# Servo motor with holding brake and encoder

**Who needs it**

We supply drives to builders of packaging machines. They want a flange-mounted brushless AC servo motor that turns a pulley or pinion directly and holds the axis when the power is off.

**Volume and cost**
- 5,000 a year
- Works cost up to 650 euros

**Performance**
- 26 N m continuously at standstill, bursts of 80 N m
- 4.5 kW at 3,000 rpm, from a 400 V drive with a 565 V DC bus
- Shaft load: 1,000 N across it at mid-key and 100 N along it, with the motor mounted any way up
- Brake: holds 26 N m without power and without free play; releases on 24 V DC at 1 A or less
- 40 °C air, no fan
- IP65 with the cables connected

**What it must fit**
- Flange IEC 60072 FF165, 142 mm square: pilot 130 j6, 3.5 mm high; four 12.5 mm holes on a 165 mm circle
- Shaft end 24 k6 x 50 mm, key 8 x 7 x 40 mm, M8 centre thread
- Existing cable sets: MIL-DTL-5015 size 24 for power, 17-pin M23 for signals
- Drive inputs: 5 V incremental signals, 4,096 pulses, with commutation tracks; PTC temperature sensor

**Room**
- Motors stand side by side at 160 mm centres
- At most 360 mm behind the mounting face, connectors included, cable plugs not
- At most 140 mm above the shaft's axis
- At most 25 kg, so that one fitter can lift it

**Our works**
- We are motor builders. Tooling is written off over three years' output.
- People who can wire by hand are scarce: no soldering in final assembly.

**Design reasoning**

## Most current at standstill

4.5 kW at 3,000 rpm is only 14.3 N m, so the winding works hardest at standstill, with 26 N m and no fan. The bursts set the key and the shaft. I size those for 95 N m, which I estimate the motor can reach.

A 142 mm body with a 5 mm wall leaves 132 mm for the stator. With a 77 mm bore and a 160 mm stack, 26 N m is a shear of 26 / (2π x 0.0385² x 0.16) = 17 kPa on the bore, which is moderate for a magnet rotor cooled through its housing.

## Coils that a machine can wind

A distributed winding has to span a pole pitch of 39 mm at mid-slot, an arc of about 61 mm at each end. A coil round a single tooth needs about 26 mm. That makes a mean turn of 385 mm instead of about 455 mm. It links only 0.87 of a pole's flux, which costs more heat than the short ends save. But overlapping coils need hands to lay them in and lace them, and a needle winds tooth coils by machine. I take twelve tooth coils and eight poles.

One pole carries about 77 x 160 mm / 4 x 0.95 T = 2.9 mWb. Four coils of 20 turns in series, with a winding factor of 0.87, link 0.20 Wb and give 1.7 N m/A. So 26 N m takes 15.3 A, or 6 A/mm² in 1.8 mm wire. At 3,000 rpm the rotor induces a peak of 0.203 x 1,257 x √3 = 442 V between lines, which leaves 123 V of the 565 V bus for the winding's own drop.

A hot phase has 0.30 ohm, so the winding makes 3 x 15.3² x 0.30 = 211 W at standstill, and the brake adds 20 W. At full speed the winding makes less, but iron losses bring the total to an estimated 255 W. I estimate 130 °C in the winding and 107 °C at the housing. With the crest of 21.6 A standing in one phase, its heat doubles and it reaches about 107 + 2 x 23 = 153 °C, but its thermistor trips at 145 °C. For class F insulation, 155 °C, the slot liners' PET, good for about 130 °C, must still give way to a class F laminate.

## A rotor that does not cog

Twelve teeth and eight poles cog 24 times a turn, every 15 degrees. I split the rotor into five packs, each turned 3 degrees from the last, so their pulls cancel. Five notches in the sheet's bore give all five positions on one straight key, and one die makes every pack. The forty neodymium shells are 3 mm thick, sit between ribs and are wrapped in glass tape. The gap to the stator is 0.75 mm.

## The brake goes in front

The brake's armature is 96 mm across and cannot pass the 77 mm bore. Behind the stator it would have to be fitted after the rotor, among the winding's connections. In front, shield, bearing, brake and rotor go in as one unit.

A spring-applied brake has a disc that slides on splines, and splines need play. I buy a permanent-magnet brake whose armature hangs on a riveted leaf spring. It draws 20 W, or 0.83 A.

## Holding the shaft

1,000 N at mid-key acts 44 mm ahead of the front bearing's centre, and the bearings stand 250.5 mm apart. The front one therefore carries 1,000 x 294.5 / 250.5 = 1,176 N. A 6206, rated at 19.5 kN, lasts (19.5 / 1.176)³ = 4,560 million turns, about 25,000 h at full speed, or 16,000 h with 370 N of thrust, washer force and rotor weight.

The front bearing locates the shaft. The brake's spigot clamps its outer ring through a selected shim. The 6205 at the rear floats, so the housing can grow with heat. Two wave washers press on it with 200 N. Cold, that exceeds the 100 N thrust plus about 70 N of rotor weight; hot, the housing outgrows the shaft by about 0.25 mm and leaves about 168 N, so stiffer washers are needed to keep the shaft seated.

The shaft is C45. Its weakest section is the output keyway: taken as a 20 mm round, 95 N m gives 16 x 95,000 / (π x 20³) = 60 MPa in shear. The key's flank in the customer's hub sees 7,900 N / (32 x 3 mm) = 82 MPa.

## One extrusion and five castings

A die-cast housing 261 mm long would need core draft. Even half a degree adds 2.3 mm a side, to be bored away. An extruded 6063 section has none, and it brings the channel for the brake's leads with it. The stator is shrunk in with 0.2 mm. At 110 °C about 0.065 mm is left, enough to hold over 1,000 N m.

The cost aim rules out milling the shields from plate: the front one would start as nearly 2 kg of aluminium. A die at an assumed 45,000 euros costs 3 euros a motor over 15,000 motors. Both shields, the encoder cover and the two connector boxes are therefore A380 die castings, with draft, cored heavy places and about 0.6 mm left only where they are turned.

Progressive dies stamp and interlock the sheets. Tooth end caps and the winding board's cover are moulded. The steel collar under the lip seal is hardened to 58 HRC and ground.

## Connectors up and back

At 160 mm centres only 18 mm is free between motors, and the power receptacle's flange alone is 44.5 mm wide. The connectors cannot sit at the motor's sides, so two boxes stand on top and face the rear. Separate boxes let the signal side stay low.

## Wiring that plugs together

A ring board joins all 24 coil ends and is soldered while the stator is still on the bench. After that everything plugs in or screws down. The phase leads end in a keyed plug, the brake and the thermistors have sockets under the boxes, and the earth lead has its own screw. A moulded cover keeps the encoder's cable off the live joints.

The encoder is a bought hollow-shaft unit on a 12 mm stub. A flat clocks it to the magnets, and slots in its tether allow 5 degrees each way for phasing.

## Order of assembly and service

The housing is heated to 180 °C and takes the stator from the rear. Leads, boxes and rear shield follow. The rotor enters from the front with its shield and brake, and the brake is plugged in while its socket still stands outside. Lip seal, encoder and cover follow, then labels, key and shaft cap.

The encoder is reached through four screws. The brake is not: the motor must leave the machine, because the front shield's screws lie under the mounting face, and the rotor must be drawn out against its magnets.

## Check against the brief

**Torque and speed.** 26 N m and 4.5 kW at 3,000 rpm fit the current and voltage by calculation. But 26 N m at standstill is missed, by estimate, where one phase carries the crest: the coils need more copper or a better path for heat, then a test in 40 °C air between running neighbours. Bursts of 80 N m: to be tested, with 95 N m estimated.

**Shaft loads.** 1,000 N: met by calculation; 15 MPa of bending and 35 MPa of shear at the keyway, taken on the full 24 mm round and doubled for its notch, make 125 MPa, half of what C45 endures. 100 N: open until the washers are stiffer. Grease and nitrile seals in hot bearings may fail before the steel does, and must be chosen for the heat.

**Brake.** Rated at 32 N m against 26. With about 2,180 N of net pull at 38 mm radius, 26 N m needs a friction coefficient of 0.31, so holding is to be tested. A slip would drop a hanging axis: if the brake, run in and hot, doesn't hold its rated 32 N m, a larger one that still releases on 1 A must replace it, at a cost in room and weight. Current: met, 0.83 A of 1 A; its maker must confirm that it releases hot. Free play: none by construction, to be tested.

**IP65.** To be tested. Four of the box screws sit in holes that pass through the housing's wall and rely on threadlocker to seal, and in front of the signal box's screws only about 1 mm of gasket is squeezed. Leaks would call for sealed screws and a longer foot. The gaskets and O-rings are of fluorocarbon rubber, like the lip seal. It costs more, but nitrile lasts only to about 100 °C, and the housing reaches 107 °C.

**Interfaces.** Flange (pilot 130 mm, holes on 165 mm), shaft end (24 x 50 mm), encoder signals (4,096 pulses) and temperature sensor (PTC): met. Both receptacles fit in size; their contact layouts must be checked against the cable sets.

**Room.** Width 142.2 mm over the label, for 160 mm centres: met. Length 326 mm of 360 over the dust cap: met. Height 123 mm of 140 above the axis: met. Mass: estimated at 22.5 kg against 25, to be weighed.

**Cost and tooling.** Not costed, so the 650 euros must still be shown. The extrusion, the die castings, the single rotor die and the bought brake and encoder serve the aim.

**No soldering in final assembly.** Met.

**Burns.** The housing is too hot to touch at full load. The motor carries a hot-surface sign on top, in front of the connector boxes, and its manual has the machine's builder guard it wherever hands can reach; how warm such a guard gets and how much cooling it costs are to be tested.

**Weak spot still open.** The board's copper narrows to an estimated 1.8 mm², which is 12 A/mm² at the 21.6 A crest; its heating must be worked out and the copper widened to suit.

I won't release the motor until the brake has held.

design.py (build123d, millimetres) builds the pieces and their assembly, and ends with product, the parts list, where each made piece names the folder of its shop programs. Its other words: bodies: what moves as one, the first standing still; joins: how the copies of a body hold; joints: a tree, each at 0 in the pose drawn; after: joints that move first; loose: taken away before the rest moves; stops: copies that meet at the end of a range; springs: their two ends; cables: drawn only; order: each copy with the way it comes from, and how far; show: about six seconds of the product at work; stands: false if it is held, hung or bolted down; mounted: what a wall, door or bench holds; in_place: wound, tied or threaded where it sits; yearly: how many are made in a year; spec: the ratings, loads, sizes and flows of such a product; drives: what moves each axis; tools: tool points with their payload. Part 1 of 3:

FILE: design.py
"""Brushless AC servo motor, 142 mm flange, 26 N m, with holding brake and encoder.

Pieces on the shaft's line have Z along the shaft toward the rear and Y up; their stations
are measured from the mounting face. The connector boxes have Z up and Y toward the rear.
"""
import math
from functools import cache

from build123d import *


# ---- Body outline
FRAME = 142
HALF = FRAME / 2
FLAT = 41.5                      # half the width of each flat side
RELIEF = HALF * math.sqrt(2) - FLAT    # where a corner's 45 degree floor meets its walls
RELIEF_R, EDGE_R = 16, 1.5
TIE = (64, 36)                   # one of the eight screws that hold each shield
STOCK = 0.6                      # left on the die castings for machining
DRAFT, CORE_DRAFT = 1, 2.5
LEAD = 0.5                       # lead-in chamfers
PLAY = 0.1                       # off the diameter of a spigot

# ---- Front shield: flange IEC 60072 FF165, pilot 130 j6
EAR_T, FRONT_T, EAR_R = 12, 16, 11
BOLT_CIRCLE, BOLT_D = 165, 12.5
PILOT_D, PILOT_BORE, PILOT_H, DISH_Z = 130, 122, 3.5, 2
NOTCH_W, NOTCH_DEPTH, NOTCH_R = 11, 6.8, 1.5
SPIGOT_D, SPIGOT_L, POCKET_D = 136, 6.5, 129
CORD, GROOVE_DEPTH, GROOVE_W, GROOVE_AT = 2, 1.6, 2.7, 1.5    # O-ring grooves
WEB_T, RIB_T, HUB_WALL = 3.5, 3, 5
CORE_PIN, CORE_PIN_D, CORE_FLOOR = (66.8, 23), 4, 4        # cores that thin the rims
EAR_POCKET = [(71.4, 6, 4), (73, 12, 4), (78, 16.2, 1.5), (81, 12.5, 1.5), (74.2, 4, 4)]    # along and across the diagonal
SEAL_BORE, SEAL_D, SEAL_W = 30, 40, 7           # DIN 3760 lip seal
SEAL_STOP_D, FRONT_SHOULDER_D = 37.5, 54
FRONT_BEARING, FRONT_BEARING_Z = (30, 62, 16), 11    # 6206: bore, outside, width
FRONT_SEAT_D, FRONT_HUB_Z = FRONT_BEARING[1], 30    # J7; it runs on past the bearing to centre the brake

# ---- Housing
REAR_Z = 277
HOUSING_L = REAR_Z - FRONT_T
HOUSING_BORE, REGISTER_L = 130, 7
CHANNEL_ANGLE, CHANNEL_W, CHANNEL_R = 105, 6, 67.5    # for the brake's leads; its opposite keys the stator
FRONT_TAP, REAR_TAP = (6, 13, 16.5), (5, 9.5, 11.5)   # size, thread depth, drill depth
PIN_D, PIN_L, PIN_DEPTH, PIN_HOLE = 3, 8, 4.5, 3.3    # spring pins ISO 8752 clock both shields and the brake
SHIELD_PIN, CORE_BY_PIN = (26, -66.8), (20.5, -67.3)    # the shields' pin, and the slim core beside it

# ---- Rear shield and encoder cover
REAR_T, REAR_FLAT, REAR_NOTCH, LUG_T, LUG_R = 13, 29.5, 58.5, 4, 5
REAR_BEARING = (25, 52, 15)                     # 6205
WAVE_WASHER = (42, 51, 1)                       # bore, outside, fitted height
REAR_HUB_L, REAR_BORE, REAR_WALL = 16, 30, 3.5
RECESS_D, RECESS_Z = 92, 6
PASSAGE_D, PASSAGE_R, PASSAGE_ANGLE = 11.3, 38.5, 67.5    # passes the encoder's plug
TETHER_R, COVER_SCREW_R = 33, 53
TETHER_TAP, COVER_TAP = (3, 7, 9), (4, 9.5, 12)
COVER_Z = REAR_Z + REAR_T
COVER_D, COVER_H, COVER_WALL, COVER_BORE = 90, 22, 2.5, 84
COVER_FLANGE_D, COVER_FLANGE_T, COVER_SPIGOT_L, COVER_EAR_R = 100, 4, 5.5, 5.5

# ---- Stator: twelve tooth coils
SLOTS, STATOR_TURN = 12, 15
STACK_Z, STACK_L, STATOR_SHEET_T = 77, 160, 0.35
STATOR_SHEETS, STACK_END = int(STACK_L / STATOR_SHEET_T), STACK_Z + STACK_L
STATOR_D, STATOR_BORE, SHRINK = 132, 77, 0.2    # the housing outgrows this fit only at 150 C
NIB_W, NIB_R, LEAD_NOTCH_R = 5.7, 67, 65.3      # the sheets' key, and their notch for the brake's leads
INTERLOCK_D, INTERLOCK_H, INTERLOCK_GRIP = 2.5, 0.2, 0.02    # half-sheared pegs that join each sheet to the next
STATOR_INTERLOCK_R = 62.5
TOOTH_W, TOOTH_TIP, TOOTH_ROOT = 11, 40.5, 58
SLOT_MOUTH, SLOT_LIP = 4, 39.5                  # passes a winding needle of 3.2
PEG_R, PEG_HOLE = 62, 2.5
LINER_T, LINER_R, LINER_PROUD, LINER_SHORT = 0.25, 0.3, 3, 0.3    # it stands out for creepage, and ends short of the mouth
WEDGE_T, WEDGE_LAP, WEDGE_WEB, WEDGE_TIP = 0.8, 2.55, 1, 59.5
DOME_WALL, DOME_RISE, CHEEK_T, CHEEK_W, CHEEK_H = 1.5, 2.5, 1.9, 16, (13, 20)    # inner and outer cheek
COPPER_D, WIRE_D = 1.8, 1.85                    # bare, and as drawn; over its enamel it is 1.91
WIRE_PITCH, VARNISH, LAYERS = 1.92, 0.05, (8, 7, 5)    # turns in each layer; two coils leave the needle a lane of 4
LAYER_RISE, CROSSING_RISE = 2.2, 1.8            # at the rear, where the turns cross
BOARD_D, BOARD_BORE, BOARD_T, LEAD_HOLE = 126, 78, 2, 2.2
BOARD_Z = STACK_END + CHEEK_H[1]
BOARD_TOP = BOARD_Z + BOARD_T
LID_T, LID_ROOM, LID_SKIRT, LID_PLAY = 1.2, 1.8, 4, 0.2      # the board's cover
PHASE_TEETH, PHASE_PITCH, PHASE_PIN_D, PHASE_HOLE = (2, 3, 4), 6.2, 2, 2.3    # U, V, W
HEADER_AT, HEADER_W, HEADER_H, HEADER_BACK, HEADER_L = (-17.3, 45.5), 20.4, 8.5, 2, 15    # its middle pin, under the power port
PHASE_PLUG_SIZE, PHASE_PLUG_AT, PHASE_SLEEVE_D = (6.4, 18, 26), (4, 4), 3.6    # its nose, beyond the pins and above the board
SENSOR_D, SENSOR_L, SENSOR_TEETH = 3, 12, (0, 1, 2)    # one bead on a coil of each phase

# ---- Rotor: shaft end DIN 748 24 k6 x 50, key DIN 6885 A 8 x 7, centre thread DIN 332 M8
SHAFT_D, SHAFT_L, KEY_ANGLE = 24, 50, 115
KEY, KEY_Z, KEY_DEPTH, KEY_GRIP = (8, 7, 40), -25, 4, 0.02    # keyways P9
END_TAP, CENTRE_D, STUB_CENTRE_D = (8, 19, 25), 12.2, 6.7    # 60 degree centres at both ends
COLLAR_BORE, COLLAR_FLANGE_D, COLLAR_FLANGE_T, PRESS = 26, 36, 1.5, 0.04
CORE_BORE, CORE_D, CORE_PLAY = 40, 69, 0.1
CORE_KEY, CORE_KEY_DEPTH, CORE_NOTCH_R = (6, 6, 156), 3.5, 22.8    # key steel DIN 6880
ROTOR_SHEET_T, ROTOR_INTERLOCK_R = 0.5, 31.5
WINDOW = [(24, -2.5), (28.5, -4), (28.5, 4), (24, 2.5)]    # under each pole, to lower the inertia
POLES, RINGS, MAGNET_T, MAGNET_ARC, STAGGER = 8, 5, 3, 40, 3
POLE_RIB_W, POLE_RIB_H = 2.8, 1                 # the magnets lie between these
PACK_L, PACK_POLES = STACK_L / RINGS, (0, 2, 3, 5, 6)    # each ring has a pack, turned on by so many poles and its stagger
PACK_SHEETS = round(PACK_L / ROTOR_SHEET_T)
WRAP_T, BALANCE_D, BALANCE_T, BALANCE_PRESS = 0.25, 68, 5, 0.06
FRONT_RING_SEAT = 42                            # the front balance ring passes the core's seat freely
SHOULDER_D, REAR_SHOULDER_D, STUB_SHOULDER_D = 46, 31, 18
STUB_D, STUB_Z, SHAFT_END, STUB_TAP = 12, 286, 301, (4, 11, 14)
STUB_FLAT, STUB_FLAT_Z = 5, 293                 # in line with the keys, it clocks the encoder to the magnets

# ---- Brake
BRAKE_Z = FRONT_BEARING_Z + FRONT_BEARING[2]
BRAKE_D, BRAKE_BORE, BRAKE_L, BRAKE_FLANGE_D, BRAKE_FLANGE_T = 96, 52, 25, 120, 7
BRAKE_SCREW_R, BRAKE_TAP = 54, (4, 11.5, 14)
BEARING_SHIM, BRAKE_PLAY = (50.1, 61.9, 0.3), 0.04    # DIN 988, picked in steps of 0.05 so that the spigot nips the outer ring by 0.03 to 0.08
BRAKE_SPIGOT_Z, BRAKE_FLANGE_Z = BRAKE_Z + BEARING_SHIM[2], FRONT_HUB_Z    # the flange seats on its bosses
BRAKE_FLOOR_Z = BRAKE_FLANGE_Z + BRAKE_FLANGE_T
POLE_INNER_D, POLE_OUTER_D, POLE_FOOT_T, BYPASS_GAP = 66, 87, 3, 0.4
BRAKE_MAGNET, LINING_T = (75, BRAKE_D, 1.5), 1
ARMATURE_Z = BRAKE_Z + BRAKE_L
ARMATURE_T, BRAKE_GAP, LEAF_T, RIVET_R, RIVET_D = 6, 0.3, 0.8, 36, 5
LEAF_W, LEAF_PAD, RIVET_HEAD = 16, 16, (8, 1.5)    # the spring's width, its flat at each rivet in degrees
HUB_BORE, HUB_D, HUB_Z, HUB_END, HUB_FLANGE_D = 35, 47, 36, 62, 88
HUB_KEY, HUB_KEY_Z, HUB_KEY_DEPTH, HUB_PRESS = (10, 8, 20), 49, 5, 0.02    # DIN 6885 A
SHIM_T, CLIP_T, CLIP_GROOVE_D, CLIP_GROOVE_W = 0.5, 1.5, 33, 1.6    # DIN 988 and DIN 471
CLIP_Z = HUB_Z - SHIM_T          # the shims on either side of the hub are picked in steps of 0.1 to set the gap
CLIP_GROOVE_Z = CLIP_Z - CLIP_T  # the clip bears on the groove's front flank, against the brake's pull
BRAKE_PLUG_R, BRAKE_PLUG_Z, BRAKE_PLUG_ANGLE = 54.5, 41, 115
BRAKE_PLUG_SIZE, PLUG_GRIP = (5, 7, 10), 0.03

# The shaft from its output end: each diameter, and where it ends
SHAFT_STEPS = [
    (SHAFT_D, 0),
    (COLLAR_BORE + PRESS, FRONT_BEARING_Z + LEAD),
    (FRONT_BEARING[0] + 0.01, BRAKE_Z),
    (HUB_BORE + HUB_PRESS, HUB_END + SHIM_T),
    (SHOULDER_D, STACK_Z - BALANCE_T),
    (FRONT_RING_SEAT, STACK_Z - LEAD),
    (CORE_BORE, STACK_END + BALANCE_T + 2),
    (REAR_SHOULDER_D, REAR_Z - REAR_BEARING[2]),
    (REAR_BEARING[0] + 0.01, REAR_Z + LEAD),
    (STUB_SHOULDER_D, STUB_Z),
    (STUB_D - 0.02, SHAFT_END),
]

# ---- Encoder
ENCODER_Z, ENCODER_D, ENCODER_L, ENCODER_HUB_D, ENCODER_HUB_END = 287, 50, 14, 18, 304
ENCODER_PLUG_R, ENCODER_PLUG_Z, ENCODER_PLUG_SIZE = 15, 303.5, (3.4, 9, 8)
TETHER_W, TETHER_TRIM = 15, 5                   # its slots let the encoder turn so many degrees each way
TETHER_PAD_R, TETHER_PAD_D, TETHER_PAD_H = 19, 6, 1    # riveted on two pads across its feet, its ring flexes as the housing outgrows the shaft

# ---- Shaft cap
CAP_T, CAP_L, CAP_FLANGE_D, CAP_RIM, CAP_DRAFT = 1, 52.5, 42, 1.5, 0.5
CAP_VENT_D, CAP_VENT_R = 1.5, 8.5
CAP_PLAY, CAP_GRIP, CAP_RIB_L, CAP_RIB_LEAD, CAP_RIB_W = 0.3, 0.25, 22, 8, 1.6    # three ribs grip the shaft's end, by 0.25 at their middle

# ---- Connector boxes; x from the motor's middle, the other sizes from the middle of the foot
BOX_Y, FOOT_T, BOX_WALL, GASKET_T, GASKET_GAP = 255, 4, 3, 1, 0.8
BOX_Z = FRAME + GASKET_GAP
LOCK_T = 0.5                     # serrated washers, which bite through the paint to earth boxes and receptacles
POWER = dict(x=16.5, width=44, foot=(-16, 16), front=-14, rear=49, floor=7, top=51,
             screw=4, screw_x=17.5, screw_y=(-11.5, 7), flute=4.1, room=22, port=(0, 13), outlet=(-2.5, -5.5),
             flange=44.5, pattern=34.9, corner=2.5, pad=6)      # receptacle MIL-DTL-5015 size 24
SIGNAL = dict(x=-23, width=30, foot=(-14, 16), front=-12.5, rear=30, floor=3, top=33,
              screw=3, screw_x=11.5, screw_y=(-10.5, 7), flute=3.2, room=12, port=(1, 13), outlet=(0, -4.5),
              flange=28, pattern=22.6, corner=2.1, pad=4.8)     # receptacle M23
FLANGE_T, SOCKET_TAP, BOX_TAP_DEPTH = 3, (3, 7.5, 9.5), 7.5
POWER_BARREL, SIGNAL_BARREL = (38.1, 17), (23, 18)    # threads 1.5-18 UNEF and M23 x 1: diameter, length
POWER_INSERT, SIGNAL_INSERT = (28, 8), (17, 6)        # diameter, length inside the box
POWER_PINS = [(8.5, 2), (3.5, -7), (-3.5, -7), (-8.5, 2)]    # U, V, W, earth
BRAKE_PINS = [(3, 9), (-3, 9)]
SIGNAL_RINGS = [(6.3, 11), (3.3, 5), (0, 1)]    # radius and number of contacts
CUP_L = 4                                       # the contacts' crimp barrels
OUTLET_TAP, OUTLET_DEPTH = (6, 13, 15), 5       # two-pole sockets screw into the housing under the boxes
OUTLET_COLLAR, OUTLET_PLUG_SIZE = (8, 5), (3, 5, 9)    # the collar across its flats, and its height
EARTH_SCREW, EARTH_TAP, LUG_REACH, LUG_H = (6.5, -5.5), (4, 11.5, 13.5), 6.4, 9    # in the housing, under the power box
POWER_LEAD_D, BRAKE_LEAD_D, SENSOR_LEAD_D, ENCODER_CABLE_D = 2.8, 1.3, 0.9, 4

# ---- Labels
LABEL_T, LABEL_R, RATING_LABEL, RATING_LABEL_AT = 0.2, 1.5, (98, 27), (130, 69.5)
BOX_LABEL, BOX_LABEL_AT = (26, 46), (-1, 23)
HEAT_SIGN_R, HEAT_SIGN_AT = 29, (0, 130)        # hot-surface triangle ISO 7010 W017, 50 a side, on top of the housing

CLEARANCE = {3: 3.4, 4: 4.5, 5: 5.5, 6: 6.6}    # ISO 273
PITCH = {3: 0.5, 4: 0.7, 5: 0.8, 6: 1.0, 8: 1.25}
LOW = (Align.CENTER, Align.CENTER, Align.MIN)


# ---------------------------------------------------------------- sketches and places
def polar(r, angle):
    return r * math.cos(math.radians(angle)), r * math.sin(math.radians(angle))


def turned(point, angle):
    """A corner (x, y[, radius]) turned about the origin."""
    c, s = polar(1, angle)
    return (point[0] * c - point[1] * s, point[0] * s + point[1] * c, *point[2:])


def fourfold(eighth):
    """All corners of an outline with a square's symmetry, from those between 0 and 45 degrees."""
    quarter = eighth + [(p[1], p[0], *p[2:]) for p in reversed(eighth)]
    return [turned(p, a) for a in range(0, 360, 90) for p in quarter]


def oblong(width, height, radius):
    return [(x * width / 2, y * height / 2, radius) for x, y in ((1, -1), (1, 1), (-1, 1), (-1, -1))]


def lean(height, angle):
    return height * math.tan(math.radians(angle))


def anticlockwise(corners):
    return corners if sum(a[0] * b[1] - b[0] * a[1] for a, b in zip(corners, corners[1:] + corners[:1])) > 0 else corners[::-1]


def inset(corners, by):
    """An outline moved inward; its radii keep their centres."""
    corners, moved = anticlockwise(corners), []
    for a, p, b in zip(corners[-1:] + corners, corners, corners[1:] + corners[:1]):
        m, n = (Vector(s[1] - e[1], e[0] - s[0]).normalized() for s, e in ((a, p), (p, b)))
        x, y, _ = Vector(p[:2]) + (m + n) * (by / (1 + m.dot(n)))
        moved.append((x, y, *[r - by * math.copysign(1, m.cross(n).Z) for r in p[2:]]))
    return moved


def shape(corners, plane=Plane.XY):
    """A sketch through corners (x, y) or (x, y, radius)."""
    corners = anticlockwise(corners)
    with BuildSketch(plane) as sketch:
        Polygon(*[p[:2] for p in corners], align=None)
        for radius in sorted({p[2] for p in corners if len(p) > 2}):
            spots = [p[:2] for p in corners if p[2:] == (radius,)]
            fillet([v for v in sketch.vertices() if any(math.dist((v.X, v.Y), p) < 1e-4 for p in spots)], radius)
    return sketch.sketch


def drafted(corners, plane, height, angle):
    """An outline, and the same one height further on, narrowed by its draft: to be lofted."""
    return [shape(corners, plane), shape(inset(corners, lean(abs(height), angle)), plane.offset(height))]


def half_section(corners):
    """A sketch through corners (r, z[, radius]), to be revolved about Z."""
    return shape(corners, Plane.XZ)


def band(bore, outside, z0, z1):
    """The half section of a plain ring."""
    return half_section([(bore / 2, z0), (outside / 2, z0), (outside / 2, z1), (bore / 2, z1)])


def discs(places, d, z):
    with BuildSketch(Plane.XY.offset(z)) as sketch:
        with Locations(*places):
            Circle(d / 2)
    return sketch.sketch


def tapped_hole(tap):
    """A blind tapped hole that enters at z = 0 and runs down, with its drill's point."""
    size, thread, depth = tap
    core = (size - PITCH[size]) / 2
    with BuildPart() as hole:
        revolve(half_section([(0, 0), (size / 2, 0), (size / 2, -thread), (core, -thread), (core, -depth),
                              (0, -depth - lean(core, 20))]), Axis.Z)
    return hole.part


def pin_hole(d):
    """A blind hole for a spring pin that enters at z = 0 and runs down, with its drill's point."""
    with BuildPart() as hole:
        revolve(half_section([(0, 0), (d / 2, 0), (d / 2, -PIN_DEPTH), (0, -PIN_DEPTH - lean(d / 2, 20))]), Axis.Z)
    return hole.part


def facing_front(places, z):
    """Places for holes and screws that enter from the shaft's side."""
    return [Location((x, y, z), (180, 0, 0)) for x, y in places]


def facing_rear(places, z):
    return [Location((x, y, z)) for x, y in places]


def spigot(d, z, length, way):
    """Corners of a spigot with an O-ring groove and a lead-in, from its root at z."""
    r, floor = (d - PLAY) / 2, d / 2 - GROOVE_DEPTH
    along = [(r, 0), (r, GROOVE_AT), (floor, GROOVE_AT), (floor, GROOVE_AT + GROOVE_W), (r, GROOVE_AT + GROOVE_W),
             (r, length - LEAD), (r - LEAD, length)]
    return [(x, z + way * t) for x, t in along]


BODY = fourfold([(HALF, FLAT, EDGE_R), (RELIEF, FLAT, RELIEF_R)])
TIES = fourfold([TIE])
BOLTS = [polar(BOLT_CIRCLE / 2, a) for a in range(45, 360, 90)]
BRAKE_SCREWS = [polar(BRAKE_SCREW_R, a) for a in range(30, 360, 60)]
COVER_SCREWS = [polar(COVER_SCREW_R, a) for a in range(45, 360, 90)]
TETHER_SCREWS = [(TETHER_R, 0), (-TETHER_R, 0)]
BRAKE_PIN = (BRAKE_SCREW_R, 0)
RIM_CORES = [p for p in fourfold([CORE_PIN]) if math.dist(p, SHIELD_PIN) > 2 * CORE_PIN_D]
PASSAGE = polar(PASSAGE_R, PASSAGE_ANGLE)
TEETH = [k * 360 / SLOTS for k in range(SLOTS)]
HALF_SLOT = 180 / SLOTS
OUTSIDE = FRAME                  # a radius beyond every corner


# ---------------------------------------------------------------- shields, housing and cover
@cache
def front_casting():
    """The front shield as it leaves the die, which parts behind the ears."""
    web, hub, end = DISH_Z + WEB_T, FRONT_BEARING[1] / 2, FRONT_T + SPIGOT_L + STOCK
    top, joint, ledge, shoulder = FRONT_HUB_Z + STOCK, FRONT_T + STOCK, FRONT_BEARING_Z - STOCK, FRONT_BEARING_Z + STOCK / 2
    with BuildPart() as part:
        loft(drafted(oblong(FRAME, FRAME, EAR_R), Plane.XY.offset(EAR_T), -EAR_T - STOCK, DRAFT), ruled=True)
        loft(drafted(BODY, Plane.XY.offset(EAR_T), FRONT_T - EAR_T + STOCK, DRAFT), ruled=True)
        # Pilot and spigot; the dish in front and the pocket behind
        pilot, spigot_r = PILOT_D / 2 + STOCK, SPIGOT_D / 2 + STOCK
        revolve(half_section([(0, -PILOT_H - STOCK), (pilot - 0.2, -PILOT_H - STOCK), (pilot, 0), (spigot_r, FRONT_T),
                              (spigot_r - 0.2, end), (0, end)]), Axis.Z)
        revolve(half_section([(0, -5), (PILOT_BORE / 2 + 0.3, -5), (PILOT_BORE / 2 - 1, DISH_Z, 2), (0, DISH_Z)]),
                Axis.Z, mode=Mode.SUBTRACT)
        revolve(half_section([(0, web), (POCKET_D / 2 - lean(end - web, 1.5), web, 0.8), (POCKET_D / 2, end), (0, end)]),
                Axis.Z, mode=Mode.SUBTRACT)
        # Bearing hub, and the ribs that carry the bosses of the brake's screws and pin
        revolve(half_section([(0, web), (hub + HUB_WALL + 2, web), (hub + HUB_WALL + 0.5, web + 1.5),
                              (hub + HUB_WALL - 0.3, top), (0, top)]), Axis.Z)
        with BuildSketch(Plane.XY.offset(web)):
            with PolarLocations((hub + POCKET_D / 2) / 2 + 2, 6, 30):
                Rectangle(POCKET_D / 2 - hub, RIB_T + 0.6)
            with Locations(BRAKE_PIN):
                Rectangle(POCKET_D / 2 + 2 - BRAKE_SCREW_R, RIB_T + 0.6, align=(Align.MIN, Align.CENTER))
        extrude(amount=FRONT_T + 4 - web, taper=1.5)
        extrude(discs(BRAKE_SCREWS, 9.7, web), top - web, taper=1.5)
        extrude(discs([BRAKE_PIN], 7.5, web), top - web, taper=1.5)
        # Cored: the bores, the leads of the brake's holes, the bolt and screw holes, and the heavy places of rim and ears
        revolve(half_section([(0, DISH_Z), (SEAL_STOP_D / 2 - 0.3, DISH_Z), (SEAL_STOP_D / 2 - 0.7, ledge),
                              (FRONT_SHOULDER_D / 2, ledge), (FRONT_SHOULDER_D / 2 + 0.3, shoulder),
                              (hub - 1, shoulder, 0.8), (hub - 0.4, top), (0, top)]), Axis.Z, mode=Mode.SUBTRACT)
        extrude(discs(BRAKE_SCREWS, 2.8, top), -7, taper=CORE_DRAFT, mode=Mode.SUBTRACT)
        extrude(discs(BOLTS, BOLT_D - 0.6, -STOCK), EAR_T + STOCK, taper=CORE_DRAFT, mode=Mode.SUBTRACT)
        extrude(discs(TIES, CLEARANCE[6] - 0.6, joint), NOTCH_DEPTH - joint, taper=CORE_DRAFT, mode=Mode.SUBTRACT)
        extrude(discs(RIM_CORES, CORE_PIN_D, joint), CORE_FLOOR - joint, taper=CORE_DRAFT, mode=Mode.SUBTRACT)
        extrude(discs([SHIELD_PIN, CORE_BY_PIN], PIN_HOLE - 0.2, joint), CORE_FLOOR - joint, taper=1.5, mode=Mode.SUBTRACT)
        for angle in range(45, 360, 90):
            pocket = [turned(p, angle) for p in EAR_POCKET + [(u, -v, r) for u, v, r in reversed(EAR_POCKET)]]
            loft(drafted(pocket, Plane.XY.offset(EAR_T), CORE_FLOOR - EAR_T, 3), ruled=True, mode=Mode.SUBTRACT)
        # Notches for the eight screw heads, open to the sides
        w, x, y = NOTCH_W / 2, *TIE
        notch = [(x - w, y - w, w - 0.1), (HALF + 0.2, y - w, NOTCH_R), (HALF + 0.2, y - 2 * w), (HALF + 5, y - 2 * w),
                 (HALF + 5, y + 2 * w), (HALF + 0.2, y + 2 * w), (HALF + 0.2, y + w, NOTCH_R), (x - w, y + w, w - 0.1)]
        for angle in range(0, 360, 90):
            for side in (1, -1):
                corners = [turned((p[0], side * p[1], *p[2:]), angle) for p in notch]
                loft(drafted(corners, Plane.XY.offset(-STOCK), NOTCH_DEPTH + STOCK, 1.5), ruled=True, mode=Mode.SUBTRACT)
    return part.part


# Turned faces of the front shield as (r, z), each in the direction of its cut.
FRONT_FACE = [(PILOT_D / 2 - LEAD, -PILOT_H), (PILOT_D / 2, -PILOT_H + LEAD), (PILOT_D / 2, 0)]
FRONT_SPIGOT = spigot(SPIGOT_D, FRONT_T, SPIGOT_L, 1)
SEAL_SEAT = [(SEAL_D / 2 + LEAD, DISH_Z), (SEAL_D / 2, DISH_Z + LEAD), (SEAL_D / 2, DISH_Z + SEAL_W),
             (SEAL_STOP_D / 2, DISH_Z + SEAL_W)]
FRONT_SEAT = [(FRONT_SEAT_D / 2 + LEAD, FRONT_HUB_Z), (FRONT_SEAT_D / 2, FRONT_HUB_Z - LEAD),
              (FRONT_SEAT_D / 2, FRONT_BEARING_Z), (FRONT_SHOULDER_D / 2, FRONT_BEARING_Z),
              (FRONT_SHOULDER_D / 2, FRONT_BEARING_Z - LEAD), (SEAL_STOP_D / 2, FRONT_BEARING_Z - LEAD)]


def make_front_shield():
    inner, end = POCKET_D / 2 - 1.5, FRONT_T + SPIGOT_L
    with BuildPart() as part:
        add(front_casting())
        revolve(half_section([(0, -9), (0, -PILOT_H), *FRONT_FACE, (OUTSIDE, 0), (OUTSIDE, -9)]), Axis.Z, mode=Mode.SUBTRACT)
        revolve(half_section([(OUTSIDE, FRONT_T), *FRONT_SPIGOT, (inner, end), (inner, FRONT_HUB_Z), *FRONT_SEAT, *SEAL_SEAT[::-1],
                              (0, DISH_Z), (0, 40), (OUTSIDE, 40)]), Axis.Z, mode=Mode.SUBTRACT)
        with Locations(*BOLTS):
            Hole(BOLT_D / 2)
        with Locations(*TIES):
            Hole(CLEARANCE[6] / 2)
        with Locations(*facing_rear(BRAKE_SCREWS, FRONT_HUB_Z)):
            add(tapped_hole(BRAKE_TAP), mode=Mode.SUBTRACT)
        for place, z, d in ((BRAKE_PIN, FRONT_HUB_Z, PIN_D), (SHIELD_PIN, FRONT_T, PIN_HOLE)):
            with Locations((*place, z)):
                add(pin_hole(d), mode=Mode.SUBTRACT)
    return part.part


def box_screws(box):
    return [(side * box["screw_x"], y) for y in box["screw_y"] for side in (-1, 1)]


def opening(box, front, rear):
    """Corners of an opening as wide as a box's well, about the middle of its foot."""
    w = box["room"] / 2
    return [(-w, front, 3.5), (w, front, 3.5), (w, rear, 3.5), (-w, rear, 3.5)]


def port(box):
    return opening(box, *box["port"])


def housing_section():
    """The extruded profile: its outline, and its bore with two channels."""
    with BuildSketch() as sketch:
        add(shape(BODY))
        Circle(HOUSING_BORE / 2, mode=Mode.SUBTRACT)
        with PolarLocations(CHANNEL_R - 3, 2, CHANNEL_ANGLE):
            RectangleRounded(6, CHANNEL_W, 1, mode=Mode.SUBTRACT)
    return sketch.sketch


def register(z, way):
    """Corners of the housing's bore for a shield's spigot, from its mouth at z."""
    return [(SPIGOT_D / 2 + LEAD, z), (SPIGOT_D / 2, z + way * 2 * LEAD), (SPIGOT_D / 2, z + way * REGISTER_L)]


FRONT_BORE = [*register(0, 1), (HOUSING_BORE / 2, REGISTER_L)]
STATOR_SEAT = [*register(HOUSING_L, -1), (STATOR_D / 2 + LEAD, HOUSING_L - REGISTER_L),
               (STATOR_D / 2, HOUSING_L - REGISTER_L - 2 * LEAD), (STATOR_D / 2, STACK_Z - FRONT_T),
               (HOUSING_BORE / 2, STACK_Z - FRONT_T)]


def box_seat(box):
    """The plane of a box's foot on top of the housing, in the housing's own frame."""
    return Plane((-box["x"], HALF, BOX_Y - FRONT_T), x_dir=(-1, 0, 0), z_dir=(0, 1, 0))


def box_tap(box):
    return box["screw"], BOX_TAP_DEPTH, BOX_TAP_DEPTH + 2


def make_housing():
    with BuildPart() as part:
        extrude(housing_section(), HOUSING_L)
        revolve(half_section([(0, 0), *FRONT_BORE, *STATOR_SEAT[::-1], (0, HOUSING_L)]), Axis.Z, mode=Mode.SUBTRACT)
        with Locations(*facing_front(TIES, 0)):
            add(tapped_hole(FRONT_TAP), mode=Mode.SUBTRACT)
        with Locations(*facing_rear(TIES, HOUSING_L)):
            add(tapped_hole(REAR_TAP), mode=Mode.SUBTRACT)
        with Locations(*facing_front([SHIELD_PIN], 0), *facing_rear([SHIELD_PIN], HOUSING_L)):
            add(pin_hole(PIN_D), mode=Mode.SUBTRACT)
        # Ports, and holes for the sockets and screws under the boxes
        with Locations(box_seat(POWER).location * Pos(*EARTH_SCREW)):
            add(tapped_hole(EARTH_TAP), mode=Mode.SUBTRACT)
        for box in (POWER, SIGNAL):
            extrude(shape(port(box), box_seat(box)), -14, mode=Mode.SUBTRACT)
            with Locations(box_seat(box).location * Pos(*box["outlet"])):
                add(tapped_hole(OUTLET_TAP), mode=Mode.SUBTRACT)
            with Locations(*[box_seat(box).location * Pos(x, y) for x, y in box_screws(box)]):
                add(tapped_hole(box_tap(box)), mode=Mode.SUBTRACT)
    return part.part


WAVE_SEAT = 2 * WAVE_WASHER[2]


@cache
def rear_casting():
    """The rear shield as it leaves the die, which parts at its joint face."""
    hub, pocket, recess = REAR_BEARING[1] / 2, POCKET_D / 2, RECESS_D / 2
    end, nose, back, floor = -SPIGOT_L - STOCK, -REAR_HUB_L - STOCK, REAR_T - REAR_WALL, WAVE_SEAT
    x, y = TIE
    with BuildPart() as part:
        cross = fourfold([(HALF, REAR_FLAT, EDGE_R), (REAR_NOTCH, REAR_FLAT, LUG_R), (REAR_NOTCH, RELIEF + FLAT - REAR_NOTCH - 0.4, EDGE_R)])
        loft(drafted(cross, Plane.XY.offset(-STOCK), REAR_T + 2 * STOCK, DRAFT), ruled=True)
        # A lug under each screw
        lug = [(x - 12, y - 10), (x + LUG_R, y - 10), (x + LUG_R, y + LUG_R, LUG_R), (x - 12, y + LUG_R)]
        for angle in range(0, 360, 90):
            for side in (1, -1):
                corners = [turned((p[0], side * p[1], *p[2:]), angle) for p in lug]
                loft(drafted(corners, Plane.XY.offset(-STOCK), LUG_T + STOCK, 2), ruled=True)
        # Spigot, pocket and bearing hub
        revolve(half_section([(0, 0), (SPIGOT_D / 2 + STOCK, 0), (SPIGOT_D / 2 + STOCK - 0.2, end), (0, end)]), Axis.Z)
        revolve(half_section([(0, end), (pocket, end), (pocket - 0.7, back, 2), (recess + REAR_WALL, back, 2),
                              (recess + REAR_WALL - 0.3, floor, 1.5), (0, floor)]), Axis.Z, mode=Mode.SUBTRACT)
        revolve(half_section([(0, floor), (hub + HUB_WALL + 1.5, floor), (hub + HUB_WALL, floor - 1.5),
                              (hub + HUB_WALL - 0.6, nose), (0, nose)]), Axis.Z)
        # Eight ribs, and the bosses of the cover and the tether
        with BuildSketch(Plane.XY.offset(back + 0.5)):
            with PolarLocations((hub + pocket) / 2 + 1.5, 8):
                Rectangle(pocket - hub, RIB_T + 0.6)
        extrude(amount=-back - 5.5, taper=1.5)
        extrude(discs(COVER_SCREWS, 9.5, back + 0.5), -back - 3.5, taper=2)
        extrude(discs(TETHER_SCREWS, 8, floor + 0.5), -floor - 6.5, taper=2)
        # Cored: the encoder's recess, the bores, the rim's heavy places and the cable's passage
        revolve(half_section([(0, nose), (hub - 0.4, nose), (hub - 1.1, floor - STOCK, 0.8), (REAR_BORE / 2, floor - STOCK),
                              (REAR_BORE / 2 + 0.3, RECESS_Z + STOCK), (recess - 0.8, RECESS_Z + STOCK, 0.8),
                              (recess - 0.4, REAR_T + STOCK), (0, REAR_T + STOCK)]), Axis.Z, mode=Mode.SUBTRACT)
        extrude(discs(RIM_CORES, CORE_PIN_D, -STOCK), back + STOCK, taper=CORE_DRAFT, mode=Mode.SUBTRACT)
        extrude(discs([SHIELD_PIN], PIN_HOLE - 0.4, -STOCK), 8, taper=CORE_DRAFT, mode=Mode.SUBTRACT)
        extrude(discs([PASSAGE], PASSAGE_D, RECESS_Z + STOCK), floor - RECESS_Z - STOCK, taper=4, mode=Mode.SUBTRACT)
    return part.part


REAR_SPIGOT = spigot(SPIGOT_D, 0, SPIGOT_L, -1)
REAR_SEAT = [(REAR_BEARING[1] / 2 + LEAD, -REAR_HUB_L), (REAR_BEARING[1] / 2 + 0.01, -REAR_HUB_L + LEAD),
             (REAR_BEARING[1] / 2 + 0.01, WAVE_SEAT), (REAR_BORE / 2 - 1, WAVE_SEAT)]
RECESS = [(RECESS_D / 2 + LEAD, REAR_T), (RECESS_D / 2, REAR_T - 2 * LEAD), (RECESS_D / 2, RECESS_Z), (REAR_BORE / 2 - 1, RECESS_Z)]


def make_rear_shield():
    hub = REAR_BEARING[1] / 2 + HUB_WALL + 9
    with BuildPart() as part:
        add(rear_casting())
        revolve(half_section([(OUTSIDE, 0), *REAR_SPIGOT, (hub, -SPIGOT_L), (hub, -REAR_HUB_L), *REAR_SEAT, *RECESS[::-1],
                              (OUTSIDE, REAR_T), (OUTSIDE, 30), (0, 30), (0, -30), (OUTSIDE, -30)]), Axis.Z, mode=Mode.SUBTRACT)
        with Locations(*TIES):
            Hole(CLEARANCE[5] / 2)
        with Locations(*facing_rear(COVER_SCREWS, REAR_T)):
            add(tapped_hole(COVER_TAP), mode=Mode.SUBTRACT)
        with Locations(*facing_rear(TETHER_SCREWS, RECESS_Z)):
            add(tapped_hole(TETHER_TAP), mode=Mode.SUBTRACT)
        with Locations(*facing_front([SHIELD_PIN], 0)):
            add(pin_hole(PIN_HOLE), mode=Mode.SUBTRACT)
    return part.part


@cache
def cover_casting():
    """The encoder cover as it leaves the die, which parts at its joint face"""
    end, roof = -COVER_SPIGOT_L - STOCK, COVER_H - COVER_WALL
    with BuildPart() as part:
        with BuildSketch(Plane.XY.offset(-STOCK)):
            Circle(COVER_FLANGE_D / 2)
            with PolarLocations(COVER_SCREW_R - COVER_EAR_R, 4, 45):
                SlotCenterToCenter(2 * COVER_EAR_R, 2 * COVER_EAR_R)
        extrude(amount=COVER_FLANGE_T + STOCK, taper=2)
        revolve(half_section([(0, end), (RECESS_D / 2 + STOCK - 0.2, end), (RECESS_D / 2 + STOCK, 0),
                              (COVER_D / 2 + 1, COVER_FLANGE_T), (COVER_D / 2, COVER_FLANGE_T + 1),
                              (COVER_D / 2 - 1.2, COVER_H, 4), (0, COVER_H)]), Axis.Z)
        revolve(half_section([(0, end), (COVER_BORE / 2 + 0.3, end), (COVER_BORE / 2 - 0.8, roof, 1.5), (0, roof)]),
                Axis.Z, mode=Mode.SUBTRACT)
    return part.part


COVER_SPIGOT = spigot(RECESS_D, 0, COVER_SPIGOT_L, -1)


def make_encoder_cover():
    with BuildPart() as part:
        add(cover_casting())
        revolve(half_section([(OUTSIDE, 0), *COVER_SPIGOT, (0, -COVER_SPIGOT_L), (0, -20), (OUTSIDE, -20)]), Axis.Z, mode=Mode.SUBTRACT)
        with Locations(*COVER_SCREWS):
            Hole(CLEARANCE[4] / 2)
    return part.part


# ---------------------------------------------------------------- stator
LINER_L = STACK_L + 2 * LINER_PROUD


def slot():
    """Corners of a slot that lies along +X, open to the bore."""
    side = [(STATOR_BORE / 2 - 2, -SLOT_MOUTH / 2), (SLOT_LIP, -SLOT_MOUTH / 2),
            turned((TOOTH_TIP, TOOTH_W / 2), -HALF_SLOT), turned((TOOTH_ROOT, TOOTH_W / 2), -HALF_SLOT)]
    return [*side, (TOOTH_ROOT / math.cos(math.radians(HALF_SLOT)), 0), *[(x, -y) for x, y in reversed(side)]]


def lamination(outline, thickness, interlocks, last):
    """A sheet whose pegs press into the pits of the next; the last of a pack is pierced there instead."""
    with BuildPart() as part:
        extrude(outline, thickness)
        extrude(discs(interlocks, INTERLOCK_D, 0), thickness if last else INTERLOCK_H, mode=Mode.SUBTRACT)
        if not last:
            extrude(discs(interlocks, INTERLOCK_D + INTERLOCK_GRIP, thickness), INTERLOCK_H)
    return part.part


STATOR_INTERLOCKS = [polar(STATOR_INTERLOCK_R, a + HALF_SLOT / 2) for a in TEETH[::2]]


def stator_outline():
    with BuildSketch() as sketch:
        Circle((STATOR_D + SHRINK) / 2)
        with PolarLocations(LEAD_NOTCH_R, 1, CHANNEL_ANGLE - STATOR_TURN):
            Rectangle(3, CHANNEL_W, align=(Align.MIN, Align.CENTER), mode=Mode.SUBTRACT)
        with PolarLocations(NIB_R, 1, CHANNEL_ANGLE - STATOR_TURN + 180):
            Rectangle(3, NIB_W, align=(Align.MAX, Align.CENTER))
        Circle(STATOR_BORE / 2, mode=Mode.SUBTRACT)
        with PolarLocations(0, SLOTS, HALF_SLOT):
            add(shape(slot()), mode=Mode.SUBTRACT)
        with PolarLocations(PEG_R, SLOTS):
            Rectangle(PEG_HOLE, PEG_HOLE, mode=Mode.SUBTRACT)
    return sketch.sketch


def make_stator_sheet():
    return lamination(stator_outline(), STATOR_SHEET_T, STATOR_INTERLOCKS, last=False)


def make_stator_end_sheet():
    return lamination(stator_outline(), STATOR_SHEET_T, STATOR_INTERLOCKS, last=True)


def under_tip(along, off):
    """A point in the slot: along the underside of a tooth's tip from the mouth, and off it."""
    mouth, root = (Vector(p) for p in slot()[1:3])
    way = (root - mouth).normalized()
    x, y, _ = mouth + way * along + Vector(0, 0, 1).cross(way) * off
    return x, y


def liner_line():
    """The liner's outside: round the slot's wall, and turned in under both teeth's tips."""
    x, y = under_tip(LINER_SHORT, 0)
    return [Vector(p) for p in ((x, y), *slot()[2:-2], (x, -y))]


def liner_section():
    outer = liner_line()
    normals = [Vector(0, 0, 1).cross(b - a).normalized() for a, b in zip(outer, outer[1:])]
    inner = [p + (m + n) * (LINER_T / (1 + m.dot(n))) for p, m, n in zip(outer, normals[:1] + normals, normals + normals[-1:])]
    corners = [(p.X, p.Y) + ((r,) if 0 < k < len(outer) - 1 else ())
               for line, r in ((outer, LINER_R + LINER_T), (inner[::-1], LINER_R)) for k, p in enumerate(line)]
    return shape(corners)


def make_slot_liner():
    with BuildPart() as part:
        extrude(liner_section(), LINER_L)
    return part.part


def wedge_section():
    """A tee: its head laps both lips of the liner, and its web stands in the needle's lane between two phases."""
    front, tip = LINER_T + VARNISH / 2, LINER_SHORT + WEDGE_LAP
    back = under_tip(0, front + WEDGE_T)
    side = [under_tip(0, front), under_tip(tip, front), under_tip(tip, front + WEDGE_T), back, (back[0], -WEDGE_WEB / 2), (WEDGE_TIP, -WEDGE_WEB / 2)]
    return side + [(x, -y) for x, y in reversed(side)]


def make_slot_wedge():
    with BuildPart() as part:
        extrude(shape(wedge_section()), LINER_L)
    return part.part


def make_end_cap():
    """Rounds one end of a tooth for the wire; its cheeks hold the turns and carry the board."""
    r, inner, outer = TOOTH_W / 2, TOOTH_TIP + 0.2 - CHEEK_T / 2, TOOTH_ROOT + CHEEK_T / 2
    with BuildPart() as hollow:
        with BuildSketch():
            with Locations(((inner + outer) / 2, 0)):
                Rectangle(outer - inner - CHEEK_T, TOOTH_W)
        extrude(amount=r + DOME_RISE, taper=2)
        with BuildSketch(Plane.YZ):
            SlotCenterToCenter(2 * DOME_RISE, TOOTH_W - 2 * DOME_WALL, rotation=90)
        extrude(amount=outer, mode=Mode.INTERSECT)
    with BuildPart() as part:
        with BuildSketch(Plane.YZ.offset(inner)):
            SlotCenterToCenter(2 * DOME_RISE, TOOTH_W, rotation=90)
            split(bisect_by=Plane.XZ, keep=Keep.BOTTOM)
        extrude(amount=outer - inner)
        for middle, width, height in zip((inner, outer), (TOOTH_W, CHEEK_W), CHEEK_H):
            with BuildSketch():
                with Locations((middle, 0)):
                    Rectangle(CHEEK_T, width)
            extrude(amount=height, taper=0.7)
        add(hollow.part, mode=Mode.SUBTRACT)
        # A foot with a peg that enters the yoke
        extrude(shape([(outer, -3), (PEG_R + 2, -3, 1), (PEG_R + 2, 3, 1), (outer, 3)]), DOME_WALL, taper=2)
        with BuildSketch():
            with Locations((PEG_R, 0)):
                Rectangle(PEG_HOLE - 0.2, PEG_HOLE - 0.2)
        extrude(amount=-PEG_HOLE, taper=2)
    return part.part


def coil_legs():
    """Where the wire runs through the two slots, in the order of winding: (x, y, layer). Each layer lies in the grooves of the one below."""
    outermost = TOOTH_ROOT - LINER_T - VARNISH - WIRE_D / 2
    first, nest = TOOTH_W / 2 + LINER_T + VARNISH + WIRE_D / 2, lean(WIRE_PITCH / 2, 60)
    (x, y, _), *legs = [(outermost - (k + layer % 2 / 2) * WIRE_PITCH, side * (first + layer * nest), layer)
                        for layer, turns in enumerate(LAYERS) for k in (range(turns) if layer % 2 else reversed(range(turns)))
                        for side in (1, -1)]
    return [(x - WIRE_PITCH / 2, y, 0), *legs]      # the first lead rises clear of the second layer


def coil_levels():
    """The z at which each leg begins, and the last one ends. At the rear, each layer crosses over the one below."""
    legs = coil_legs()
    proud = DOME_RISE + TOOTH_W / 2 + WIRE_D / 2 - legs[0][1]
    lead = STACK_L + CHEEK_H[1] + BOARD_T + 1
    bends = [STACK_L + proud + a[2] * LAYER_RISE + (b[2] - a[2]) * CROSSING_RISE if k % 2 else -proud
             for k, (a, b) in enumerate(zip(legs, legs[1:]))]
    return [lead, *bends, lead]


def make_coil():
    legs, levels = [p[:2] for p in coil_legs()], coil_levels()
    with BuildPart() as part:
        with BuildLine() as wire:
            for k, leg in enumerate(legs):
                run = Line((*leg, levels[k]), (*leg, levels[k + 1]))
                if k + 1 < len(legs):
                    TangentArc(run @ 1, (*legs[k + 1], levels[k + 1]), tangent=run % 1)
        sweep(discs([legs[0]], WIRE_D, levels[0]), wire.wire())
    return part.part


COIL_ENDS = [[turned(coil_legs()[end][:2], tooth) for end in (0, -1)] for tooth in TEETH]
PHASE_PINS = [(k * PHASE_PITCH, 0) for k in (1, 0, -1)]
PHASE_PADS = [turned((HEADER_AT[0] + x, HEADER_AT[1]), -STATOR_TURN) for x, _ in PHASE_PINS]


def make_winding_board():
    with BuildPart() as part:
        revolve(band(BOARD_BORE, BOARD_D, 0, BOARD_T), Axis.Z)
        with Locations(*[end for ends in COIL_ENDS for end in ends]):
            Hole(LEAD_HOLE / 2)
        with Locations(*PHASE_PADS):
            Hole(PHASE_HOLE / 2)
    return part.part


def make_board_cover():
    """Shuts the live joints off from the feedback leads. It lies on the board's top at z = 0, and is notched for the header."""
    inner, outer, top = BOARD_BORE / 2 - LID_PLAY, BOARD_D / 2 + LID_PLAY, LID_ROOM + LID_T
    slope = lean(LID_SKIRT, DRAFT)
    with BuildPart() as part:
        revolve(half_section([(inner - LID_T - 2 * slope, top), (inner - LID_T, -LID_SKIRT), (inner - slope, -LID_SKIRT), (inner, LID_ROOM, 0.6),
                              (outer - LID_T, LID_ROOM, 0.6), (outer - LID_T + slope, 0), (outer, 0), (outer + slope, -LID_SKIRT),
                              (outer + LID_T, -LID_SKIRT), (outer + LID_T + 2 * slope, top)]), Axis.Z)
        with BuildSketch(Plane.XY.offset(top)):
            with Locations((HEADER_AT[0], HEADER_AT[1] - HEADER_BACK - LID_PLAY)):
                RectangleRounded(HEADER_W + 2 * LID_PLAY, 2 * HEADER_L, 0.5, align=(Align.CENTER, Align.MIN))
        extrude(amount=-top - LID_SKIRT, taper=-DRAFT, mode=Mode.SUBTRACT)
    return part.part


def sensor_place():
    """Where a bead lies in a tooth's frame: in the groove between the two last turns."""
    x, y, _ = coil_legs()[-2]
    return x - WIRE_PITCH / 2, y + math.sqrt(((SENSOR_D + WIRE_D) / 2 + VARNISH / 2) ** 2 - (WIRE_PITCH / 2) ** 2)


def make_thermistor():
    with BuildPart() as part:
        revolve(half_section([(0, 0), (SENSOR_D / 2, 0, 1), (SENSOR_D / 2, SENSOR_L), (0, SENSOR_L)]), Axis.Z)
    return part.part


# ---------------------------------------------------------------- rotor; its keys lie on +X
def shaft_profile():
    """Corners (r, z) from the output end to the encoder's stub, with a chamfer on every outer edge."""
    corners, z, before = [], -SHAFT_L, 0
    for (d, end), after in zip(SHAFT_STEPS, [d for d, _ in SHAFT_STEPS[1:]] + [0]):
        r, rise, fall = d / 2, min(LEAD, (d - before) / 5), min(LEAD, (d - after) / 5)
        rise, fall = (math.floor(10 * size) / 10 for size in (rise, fall))
        corners += [(r - rise, z), (r, z + rise)] if d > before else [(r, z)]
        corners += [(r, end - fall), (r - fall, end)] if d > after else [(r, end)]
        z, before = end, d
    return corners


# Each keyway: width, length, middle, and its floor's distance from the axis.
KEYWAYS = [(KEY[0] - KEY_GRIP, KEY[2], KEY_Z, SHAFT_D / 2 - KEY_DEPTH),
           (HUB_KEY[0] - KEY_GRIP, HUB_KEY[2], HUB_KEY_Z, HUB_BORE / 2 - HUB_KEY_DEPTH),
           (CORE_KEY[0] - KEY_GRIP, CORE_KEY[2], STACK_Z + STACK_L / 2, CORE_BORE / 2 - CORE_KEY_DEPTH)]
CENTRE_TIPS = (lean(CENTRE_D / 2, 60) - SHAFT_L, SHAFT_END - lean(STUB_CENTRE_D / 2, 60))


def make_shaft():
    with BuildPart() as part:
        revolve(half_section([(0, CENTRE_TIPS[0]), (CENTRE_D / 2, -SHAFT_L), *shaft_profile(), (STUB_CENTRE_D / 2, SHAFT_END),
                              (0, CENTRE_TIPS[1])]), Axis.Z)
        revolve(band(CLIP_GROOVE_D, SHOULDER_D, CLIP_GROOVE_Z, CLIP_GROOVE_Z + CLIP_GROOVE_W), Axis.Z, mode=Mode.SUBTRACT)
        for width, length, middle, floor in KEYWAYS:
            with BuildSketch(Plane.YZ.offset(floor)):
                with Locations((0, middle)):
                    SlotOverall(length, width, rotation=90)
            extrude(amount=SHOULDER_D / 2, mode=Mode.SUBTRACT)
        with Locations(*facing_front([(0, 0)], -SHAFT_L)):
            add(tapped_hole(END_TAP), mode=Mode.SUBTRACT)
        with Locations((0, 0, SHAFT_END)):
            add(tapped_hole(STUB_TAP), mode=Mode.SUBTRACT)
        with Locations((STUB_FLAT, 0, STUB_FLAT_Z)):
            Box(STUB_D, STUB_D, SHAFT_END - STUB_FLAT_Z, align=(Align.MIN, Align.CENTER, Align.MIN), mode=Mode.SUBTRACT)
    return part.part


def make_key(size=KEY):
    width, height, length = size
    with BuildPart() as part:
        with BuildSketch(Plane.YZ):
            SlotOverall(length, width, rotation=90)
        extrude(amount=height)
    return part.part


COLLAR_OUTSIDE = [(SEAL_BORE / 2 - LEAD, 0), (SEAL_BORE / 2, 2 * LEAD), (SEAL_BORE / 2, FRONT_BEARING_Z - COLLAR_FLANGE_T - LEAD),
                  (SEAL_BORE / 2 + LEAD, FRONT_BEARING_Z - COLLAR_FLANGE_T), (COLLAR_FLANGE_D / 2, FRONT_BEARING_Z - COLLAR_FLANGE_T), (COLLAR_FLANGE_D / 2, FRONT_BEARING_Z)]


def make_collar():
    """Holds the front bearing's inner ring, and is the lip seal's track"""
    r, end = COLLAR_BORE / 2, FRONT_BEARING_Z
    with BuildPart() as part:
        revolve(half_section([(r, 0), *COLLAR_OUTSIDE, (r + LEAD, end), (r, end - LEAD)]), Axis.Z)
    return part.part


POLE_PITCH = 360 / POLES
STAGGERS = [(ring - RINGS // 2) * STAGGER for ring in range(RINGS)]

PACK_TURNS = [poles * POLE_PITCH + stagger for poles, stagger in zip(PACK_POLES, STAGGERS)]
ROTOR_INTERLOCKS = [polar(ROTOR_INTERLOCK_R, (k + 0.5) * POLE_PITCH) for k in range(0, POLES, 2)]


def rotor_outline():
    """A rib stands between each two magnets. The bore has a notch for each pack; the one on the key gives it its stagger."""
    with BuildSketch() as sketch:
        Circle(CORE_D / 2)
        with PolarLocations(CORE_D / 2, POLES):
            Rectangle(2 * POLE_RIB_H, POLE_RIB_W)
        Circle((CORE_BORE + CORE_PLAY) / 2, mode=Mode.SUBTRACT)
        with Locations(*[Rot(0, 0, -turn) for turn in PACK_TURNS]):
            Rectangle(CORE_NOTCH_R, CORE_KEY[0] + CORE_PLAY, align=(Align.MIN, Align.CENTER), mode=Mode.SUBTRACT)
        with PolarLocations(0, POLES, POLE_PITCH / 2):
            add(shape(WINDOW), mode=Mode.SUBTRACT)
    return sketch.sketch


def make_rotor_sheet():
    return lamination(rotor_outline(), ROTOR_SHEET_T, ROTOR_INTERLOCKS, last=False)


def make_rotor_end_sheet():
    return lamination(rotor_outline(), ROTOR_SHEET_T, ROTOR_INTERLOCKS, last=True)


def make_balance_ring(seat=CORE_BORE):
    """Closes the rotor's stack, and is drilled where the balancer asks"""
    with BuildPart() as part:
        revolve(band(seat - BALANCE_PRESS, BALANCE_D, 0, BALANCE_T), Axis.Z)
        chamfer(part.edges().filter_by(GeomType.CIRCLE), LEAD)
    return part.part


def make_front_balance_ring():
    return make_balance_ring(FRONT_RING_SEAT)


def make_magnet():
    with BuildPart() as part:
        revolve(band(CORE_D + 0.04, CORE_D + 2 * MAGNET_T, 0.1, PACK_L - 0.1), Axis.Z, MAGNET_ARC)
    return part.part


def make_ring(bore, outside, width, edge=0):
    """Bought rings: washers, shims, tape and the rings of bearings."""
    with BuildPart() as part:
        revolve(band(bore, outside, 0, width), Axis.Z)
        if edge:
            chamfer(part.edges().filter_by(GeomType.CIRCLE), edge)
    return part.part


def make_bearing(size, outer):
    """A deep-groove bearing: the outer ring with its seals and its balls as one ring, or the inner ring"""
    bore, outside, width = size
    land, ball, track = bore + 0.32 * (outside - bore), 0.145 * (outside - bore), (bore + outside) / 4
    with BuildPart() as part:
        if outer:
            add(make_ring(land + 0.1, outside, width, 0.3))
            revolve(band(land, bore + outside - land, 1.5, width - 1.5), Axis.Z, mode=Mode.SUBTRACT)
            with Locations((0, 0, width / 2)):
                Torus(track, ball)
        else:
            add(make_ring(bore, land, width, 0.3))
            with Locations((0, 0, width / 2)):
                Torus(track, ball + 0.03, mode=Mode.SUBTRACT)
    return part.part


def make_shaft_cap():
    """The protector that covers shaft and key until the motor is fitted."""
    key_top = SHAFT_D / 2 - KEY_DEPTH + KEY[1]
    tip, inside = -CAP_L, CAP_T - CAP_L
    mouth = (SHAFT_D + CAP_PLAY) / 2 + lean(SHAFT_L, CAP_DRAFT)
    rim = CAP_FLANGE_D / 2
    with BuildPart() as part:
        revolve(half_section([(0, tip), (mouth + CAP_T - lean(CAP_L, CAP_DRAFT), tip, 0.8), (mouth + CAP_T, -CAP_T, 0.8),
                              (rim, -CAP_T, 0.6), (rim + 0.1, CAP_RIM), (rim - CAP_T + 0.1, CAP_RIM), (rim - CAP_T, 0), (0, 0)]), Axis.Z)
        for wall, depth, mode in ((CAP_T, CAP_L - 1.5, Mode.ADD), (0, CAP_L - 1.5 - CAP_T, Mode.SUBTRACT)):
            w, top = KEY[0] / 2 + 0.5 + wall, key_top + 0.5 + wall
            ridge = [(2, -w), (top, -w, 0.7 + wall / 2), (top, w, 0.7 + wall / 2), (2, w)]
            loft(drafted(ridge, Plane.XY, -depth, CAP_DRAFT), ruled=True, mode=mode)
        revolve(half_section([(0, inside), (mouth - lean(-inside, CAP_DRAFT), inside), (mouth, 0), (0, 0)]), Axis.Z, mode=Mode.SUBTRACT)
        crest, root, w = SHAFT_D / 2 - CAP_GRIP - lean(CAP_RIB_L / 2, CAP_DRAFT), mouth + CAP_T / 3, CAP_RIB_W / 2
        for angle in (60, 180, 300):
            rib, run_out = ([turned(p, angle) for p in ((r, -half), (root, -1.5 * half), (root, 1.5 * half), (r, half))]
                            for r, half in ((crest, w), (mouth, w / 2)))
            loft([*drafted(rib, Plane.XY.offset(inside), CAP_RIB_L, CAP_DRAFT), shape(run_out, Plane.XY.offset(inside + CAP_RIB_L + CAP_RIB_LEAD))],
                 ruled=True)
        extrude(discs([(CAP_VENT_R, 0)], CAP_VENT_D, tip), CAP_T, mode=Mode.SUBTRACT)
    return part.part


# ---------------------------------------------------------------- brake, a bought unit
# The magnet drives its flux through the outer pole, the armature, the inner pole and the flange.
# The coil turns it aside through the bypass gap, and the spring lifts the armature.
POLE_FOOT_Z = BRAKE_FLOOR_Z + BRAKE_MAGNET[2]
BRAKE_COIL_Z, LINING_Z = POLE_FOOT_Z + POLE_FOOT_T, ARMATURE_Z - LINING_T
LEAF_Z = ARMATURE_Z + ARMATURE_T + BRAKE_GAP
HUB_RIVETS, ARMATURE_RIVETS = ([polar(RIVET_R, a) for a in range(first, 360, 120)] for first in (0, 60))
BRAKE_PLUG = Rot(0, 0, BRAKE_PLUG_ANGLE) * Plane((BRAKE_PLUG_R, -7, BRAKE_PLUG_Z), x_dir=(0, 0, 1), z_dir=(0, 1, 0)).location


def make_brake_cup():
    """The inner pole and its flange, with a spigot that enters the bearing's seat, and a socket for the coil."""
    r, pilot = BRAKE_BORE / 2, (FRONT_SEAT_D - BRAKE_PLAY) / 2
    with BuildPart() as part:
        revolve(half_section([(r, BRAKE_SPIGOT_Z), (pilot - LEAD, BRAKE_SPIGOT_Z), (pilot, BRAKE_SPIGOT_Z + LEAD), (pilot, BRAKE_FLANGE_Z),
                              (BRAKE_FLANGE_D / 2, BRAKE_FLANGE_Z), (BRAKE_FLANGE_D / 2, BRAKE_FLOOR_Z), (POLE_INNER_D / 2, BRAKE_FLOOR_Z),
                              (POLE_INNER_D / 2, ARMATURE_Z), (r, ARMATURE_Z)]), Axis.Z)
        with Locations(*BRAKE_SCREWS):
            Hole(CLEARANCE[BRAKE_TAP[0]] / 2)
        with Locations(BRAKE_PIN):
            Hole(PIN_HOLE / 2)
        with BuildSketch(Plane.XY.offset(BRAKE_FLOOR_Z)):
            with PolarLocations(BRAKE_PLUG_R, 1, BRAKE_PLUG_ANGLE):
                Rectangle(9, 8, align=(Align.CENTER, Align.MAX))
        extrude(amount=BRAKE_PLUG_Z + 4 - BRAKE_FLOOR_Z)
        with Locations(BRAKE_PLUG):
            add(make_plug(BRAKE_PLUG_SIZE, PLUG_GRIP), mode=Mode.SUBTRACT)
    return part.part


def make_brake_pole():
    """The outer pole, which stands on the magnet and touches no other iron but the armature."""
    foot = POLE_INNER_D / 2 + BYPASS_GAP
    with BuildPart() as part:
        revolve(half_section([(foot, POLE_FOOT_Z), (BRAKE_D / 2, POLE_FOOT_Z), (BRAKE_D / 2, ARMATURE_Z), (POLE_OUTER_D / 2, ARMATURE_Z),
                              (POLE_OUTER_D / 2, BRAKE_COIL_Z), (foot, BRAKE_COIL_Z)]), Axis.Z)
    return part.part


def make_plug(size, grip=0):
    """A wire-to-board plug with a key along one side, or its tighter socket; it goes in toward -Z."""
    depth, width, length = size
    with BuildPart() as part:
        with BuildSketch():
            Rectangle(depth - grip, width - grip)
            with Locations((depth / 2, 0)):
                Rectangle(1.2, 1.5)
        extrude(amount=length)
    return part.part


def make_brake_armature():
    """Three rivets fix it to the spring; its pockets clear the heads of the hub's three."""
    head, height = RIVET_HEAD
    with BuildPart() as part:
        revolve(band(HUB_D + 0.1, BRAKE_D, 0, ARMATURE_T), Axis.Z)
        extrude(discs(HUB_RIVETS, head + 1, ARMATURE_T), -height, mode=Mode.SUBTRACT)
        extrude(discs(ARMATURE_RIVETS, RIVET_D, ARMATURE_T), LEAF_T)
        extrude(discs(ARMATURE_RIVETS, head, ARMATURE_T + LEAF_T), height)
    return part.part
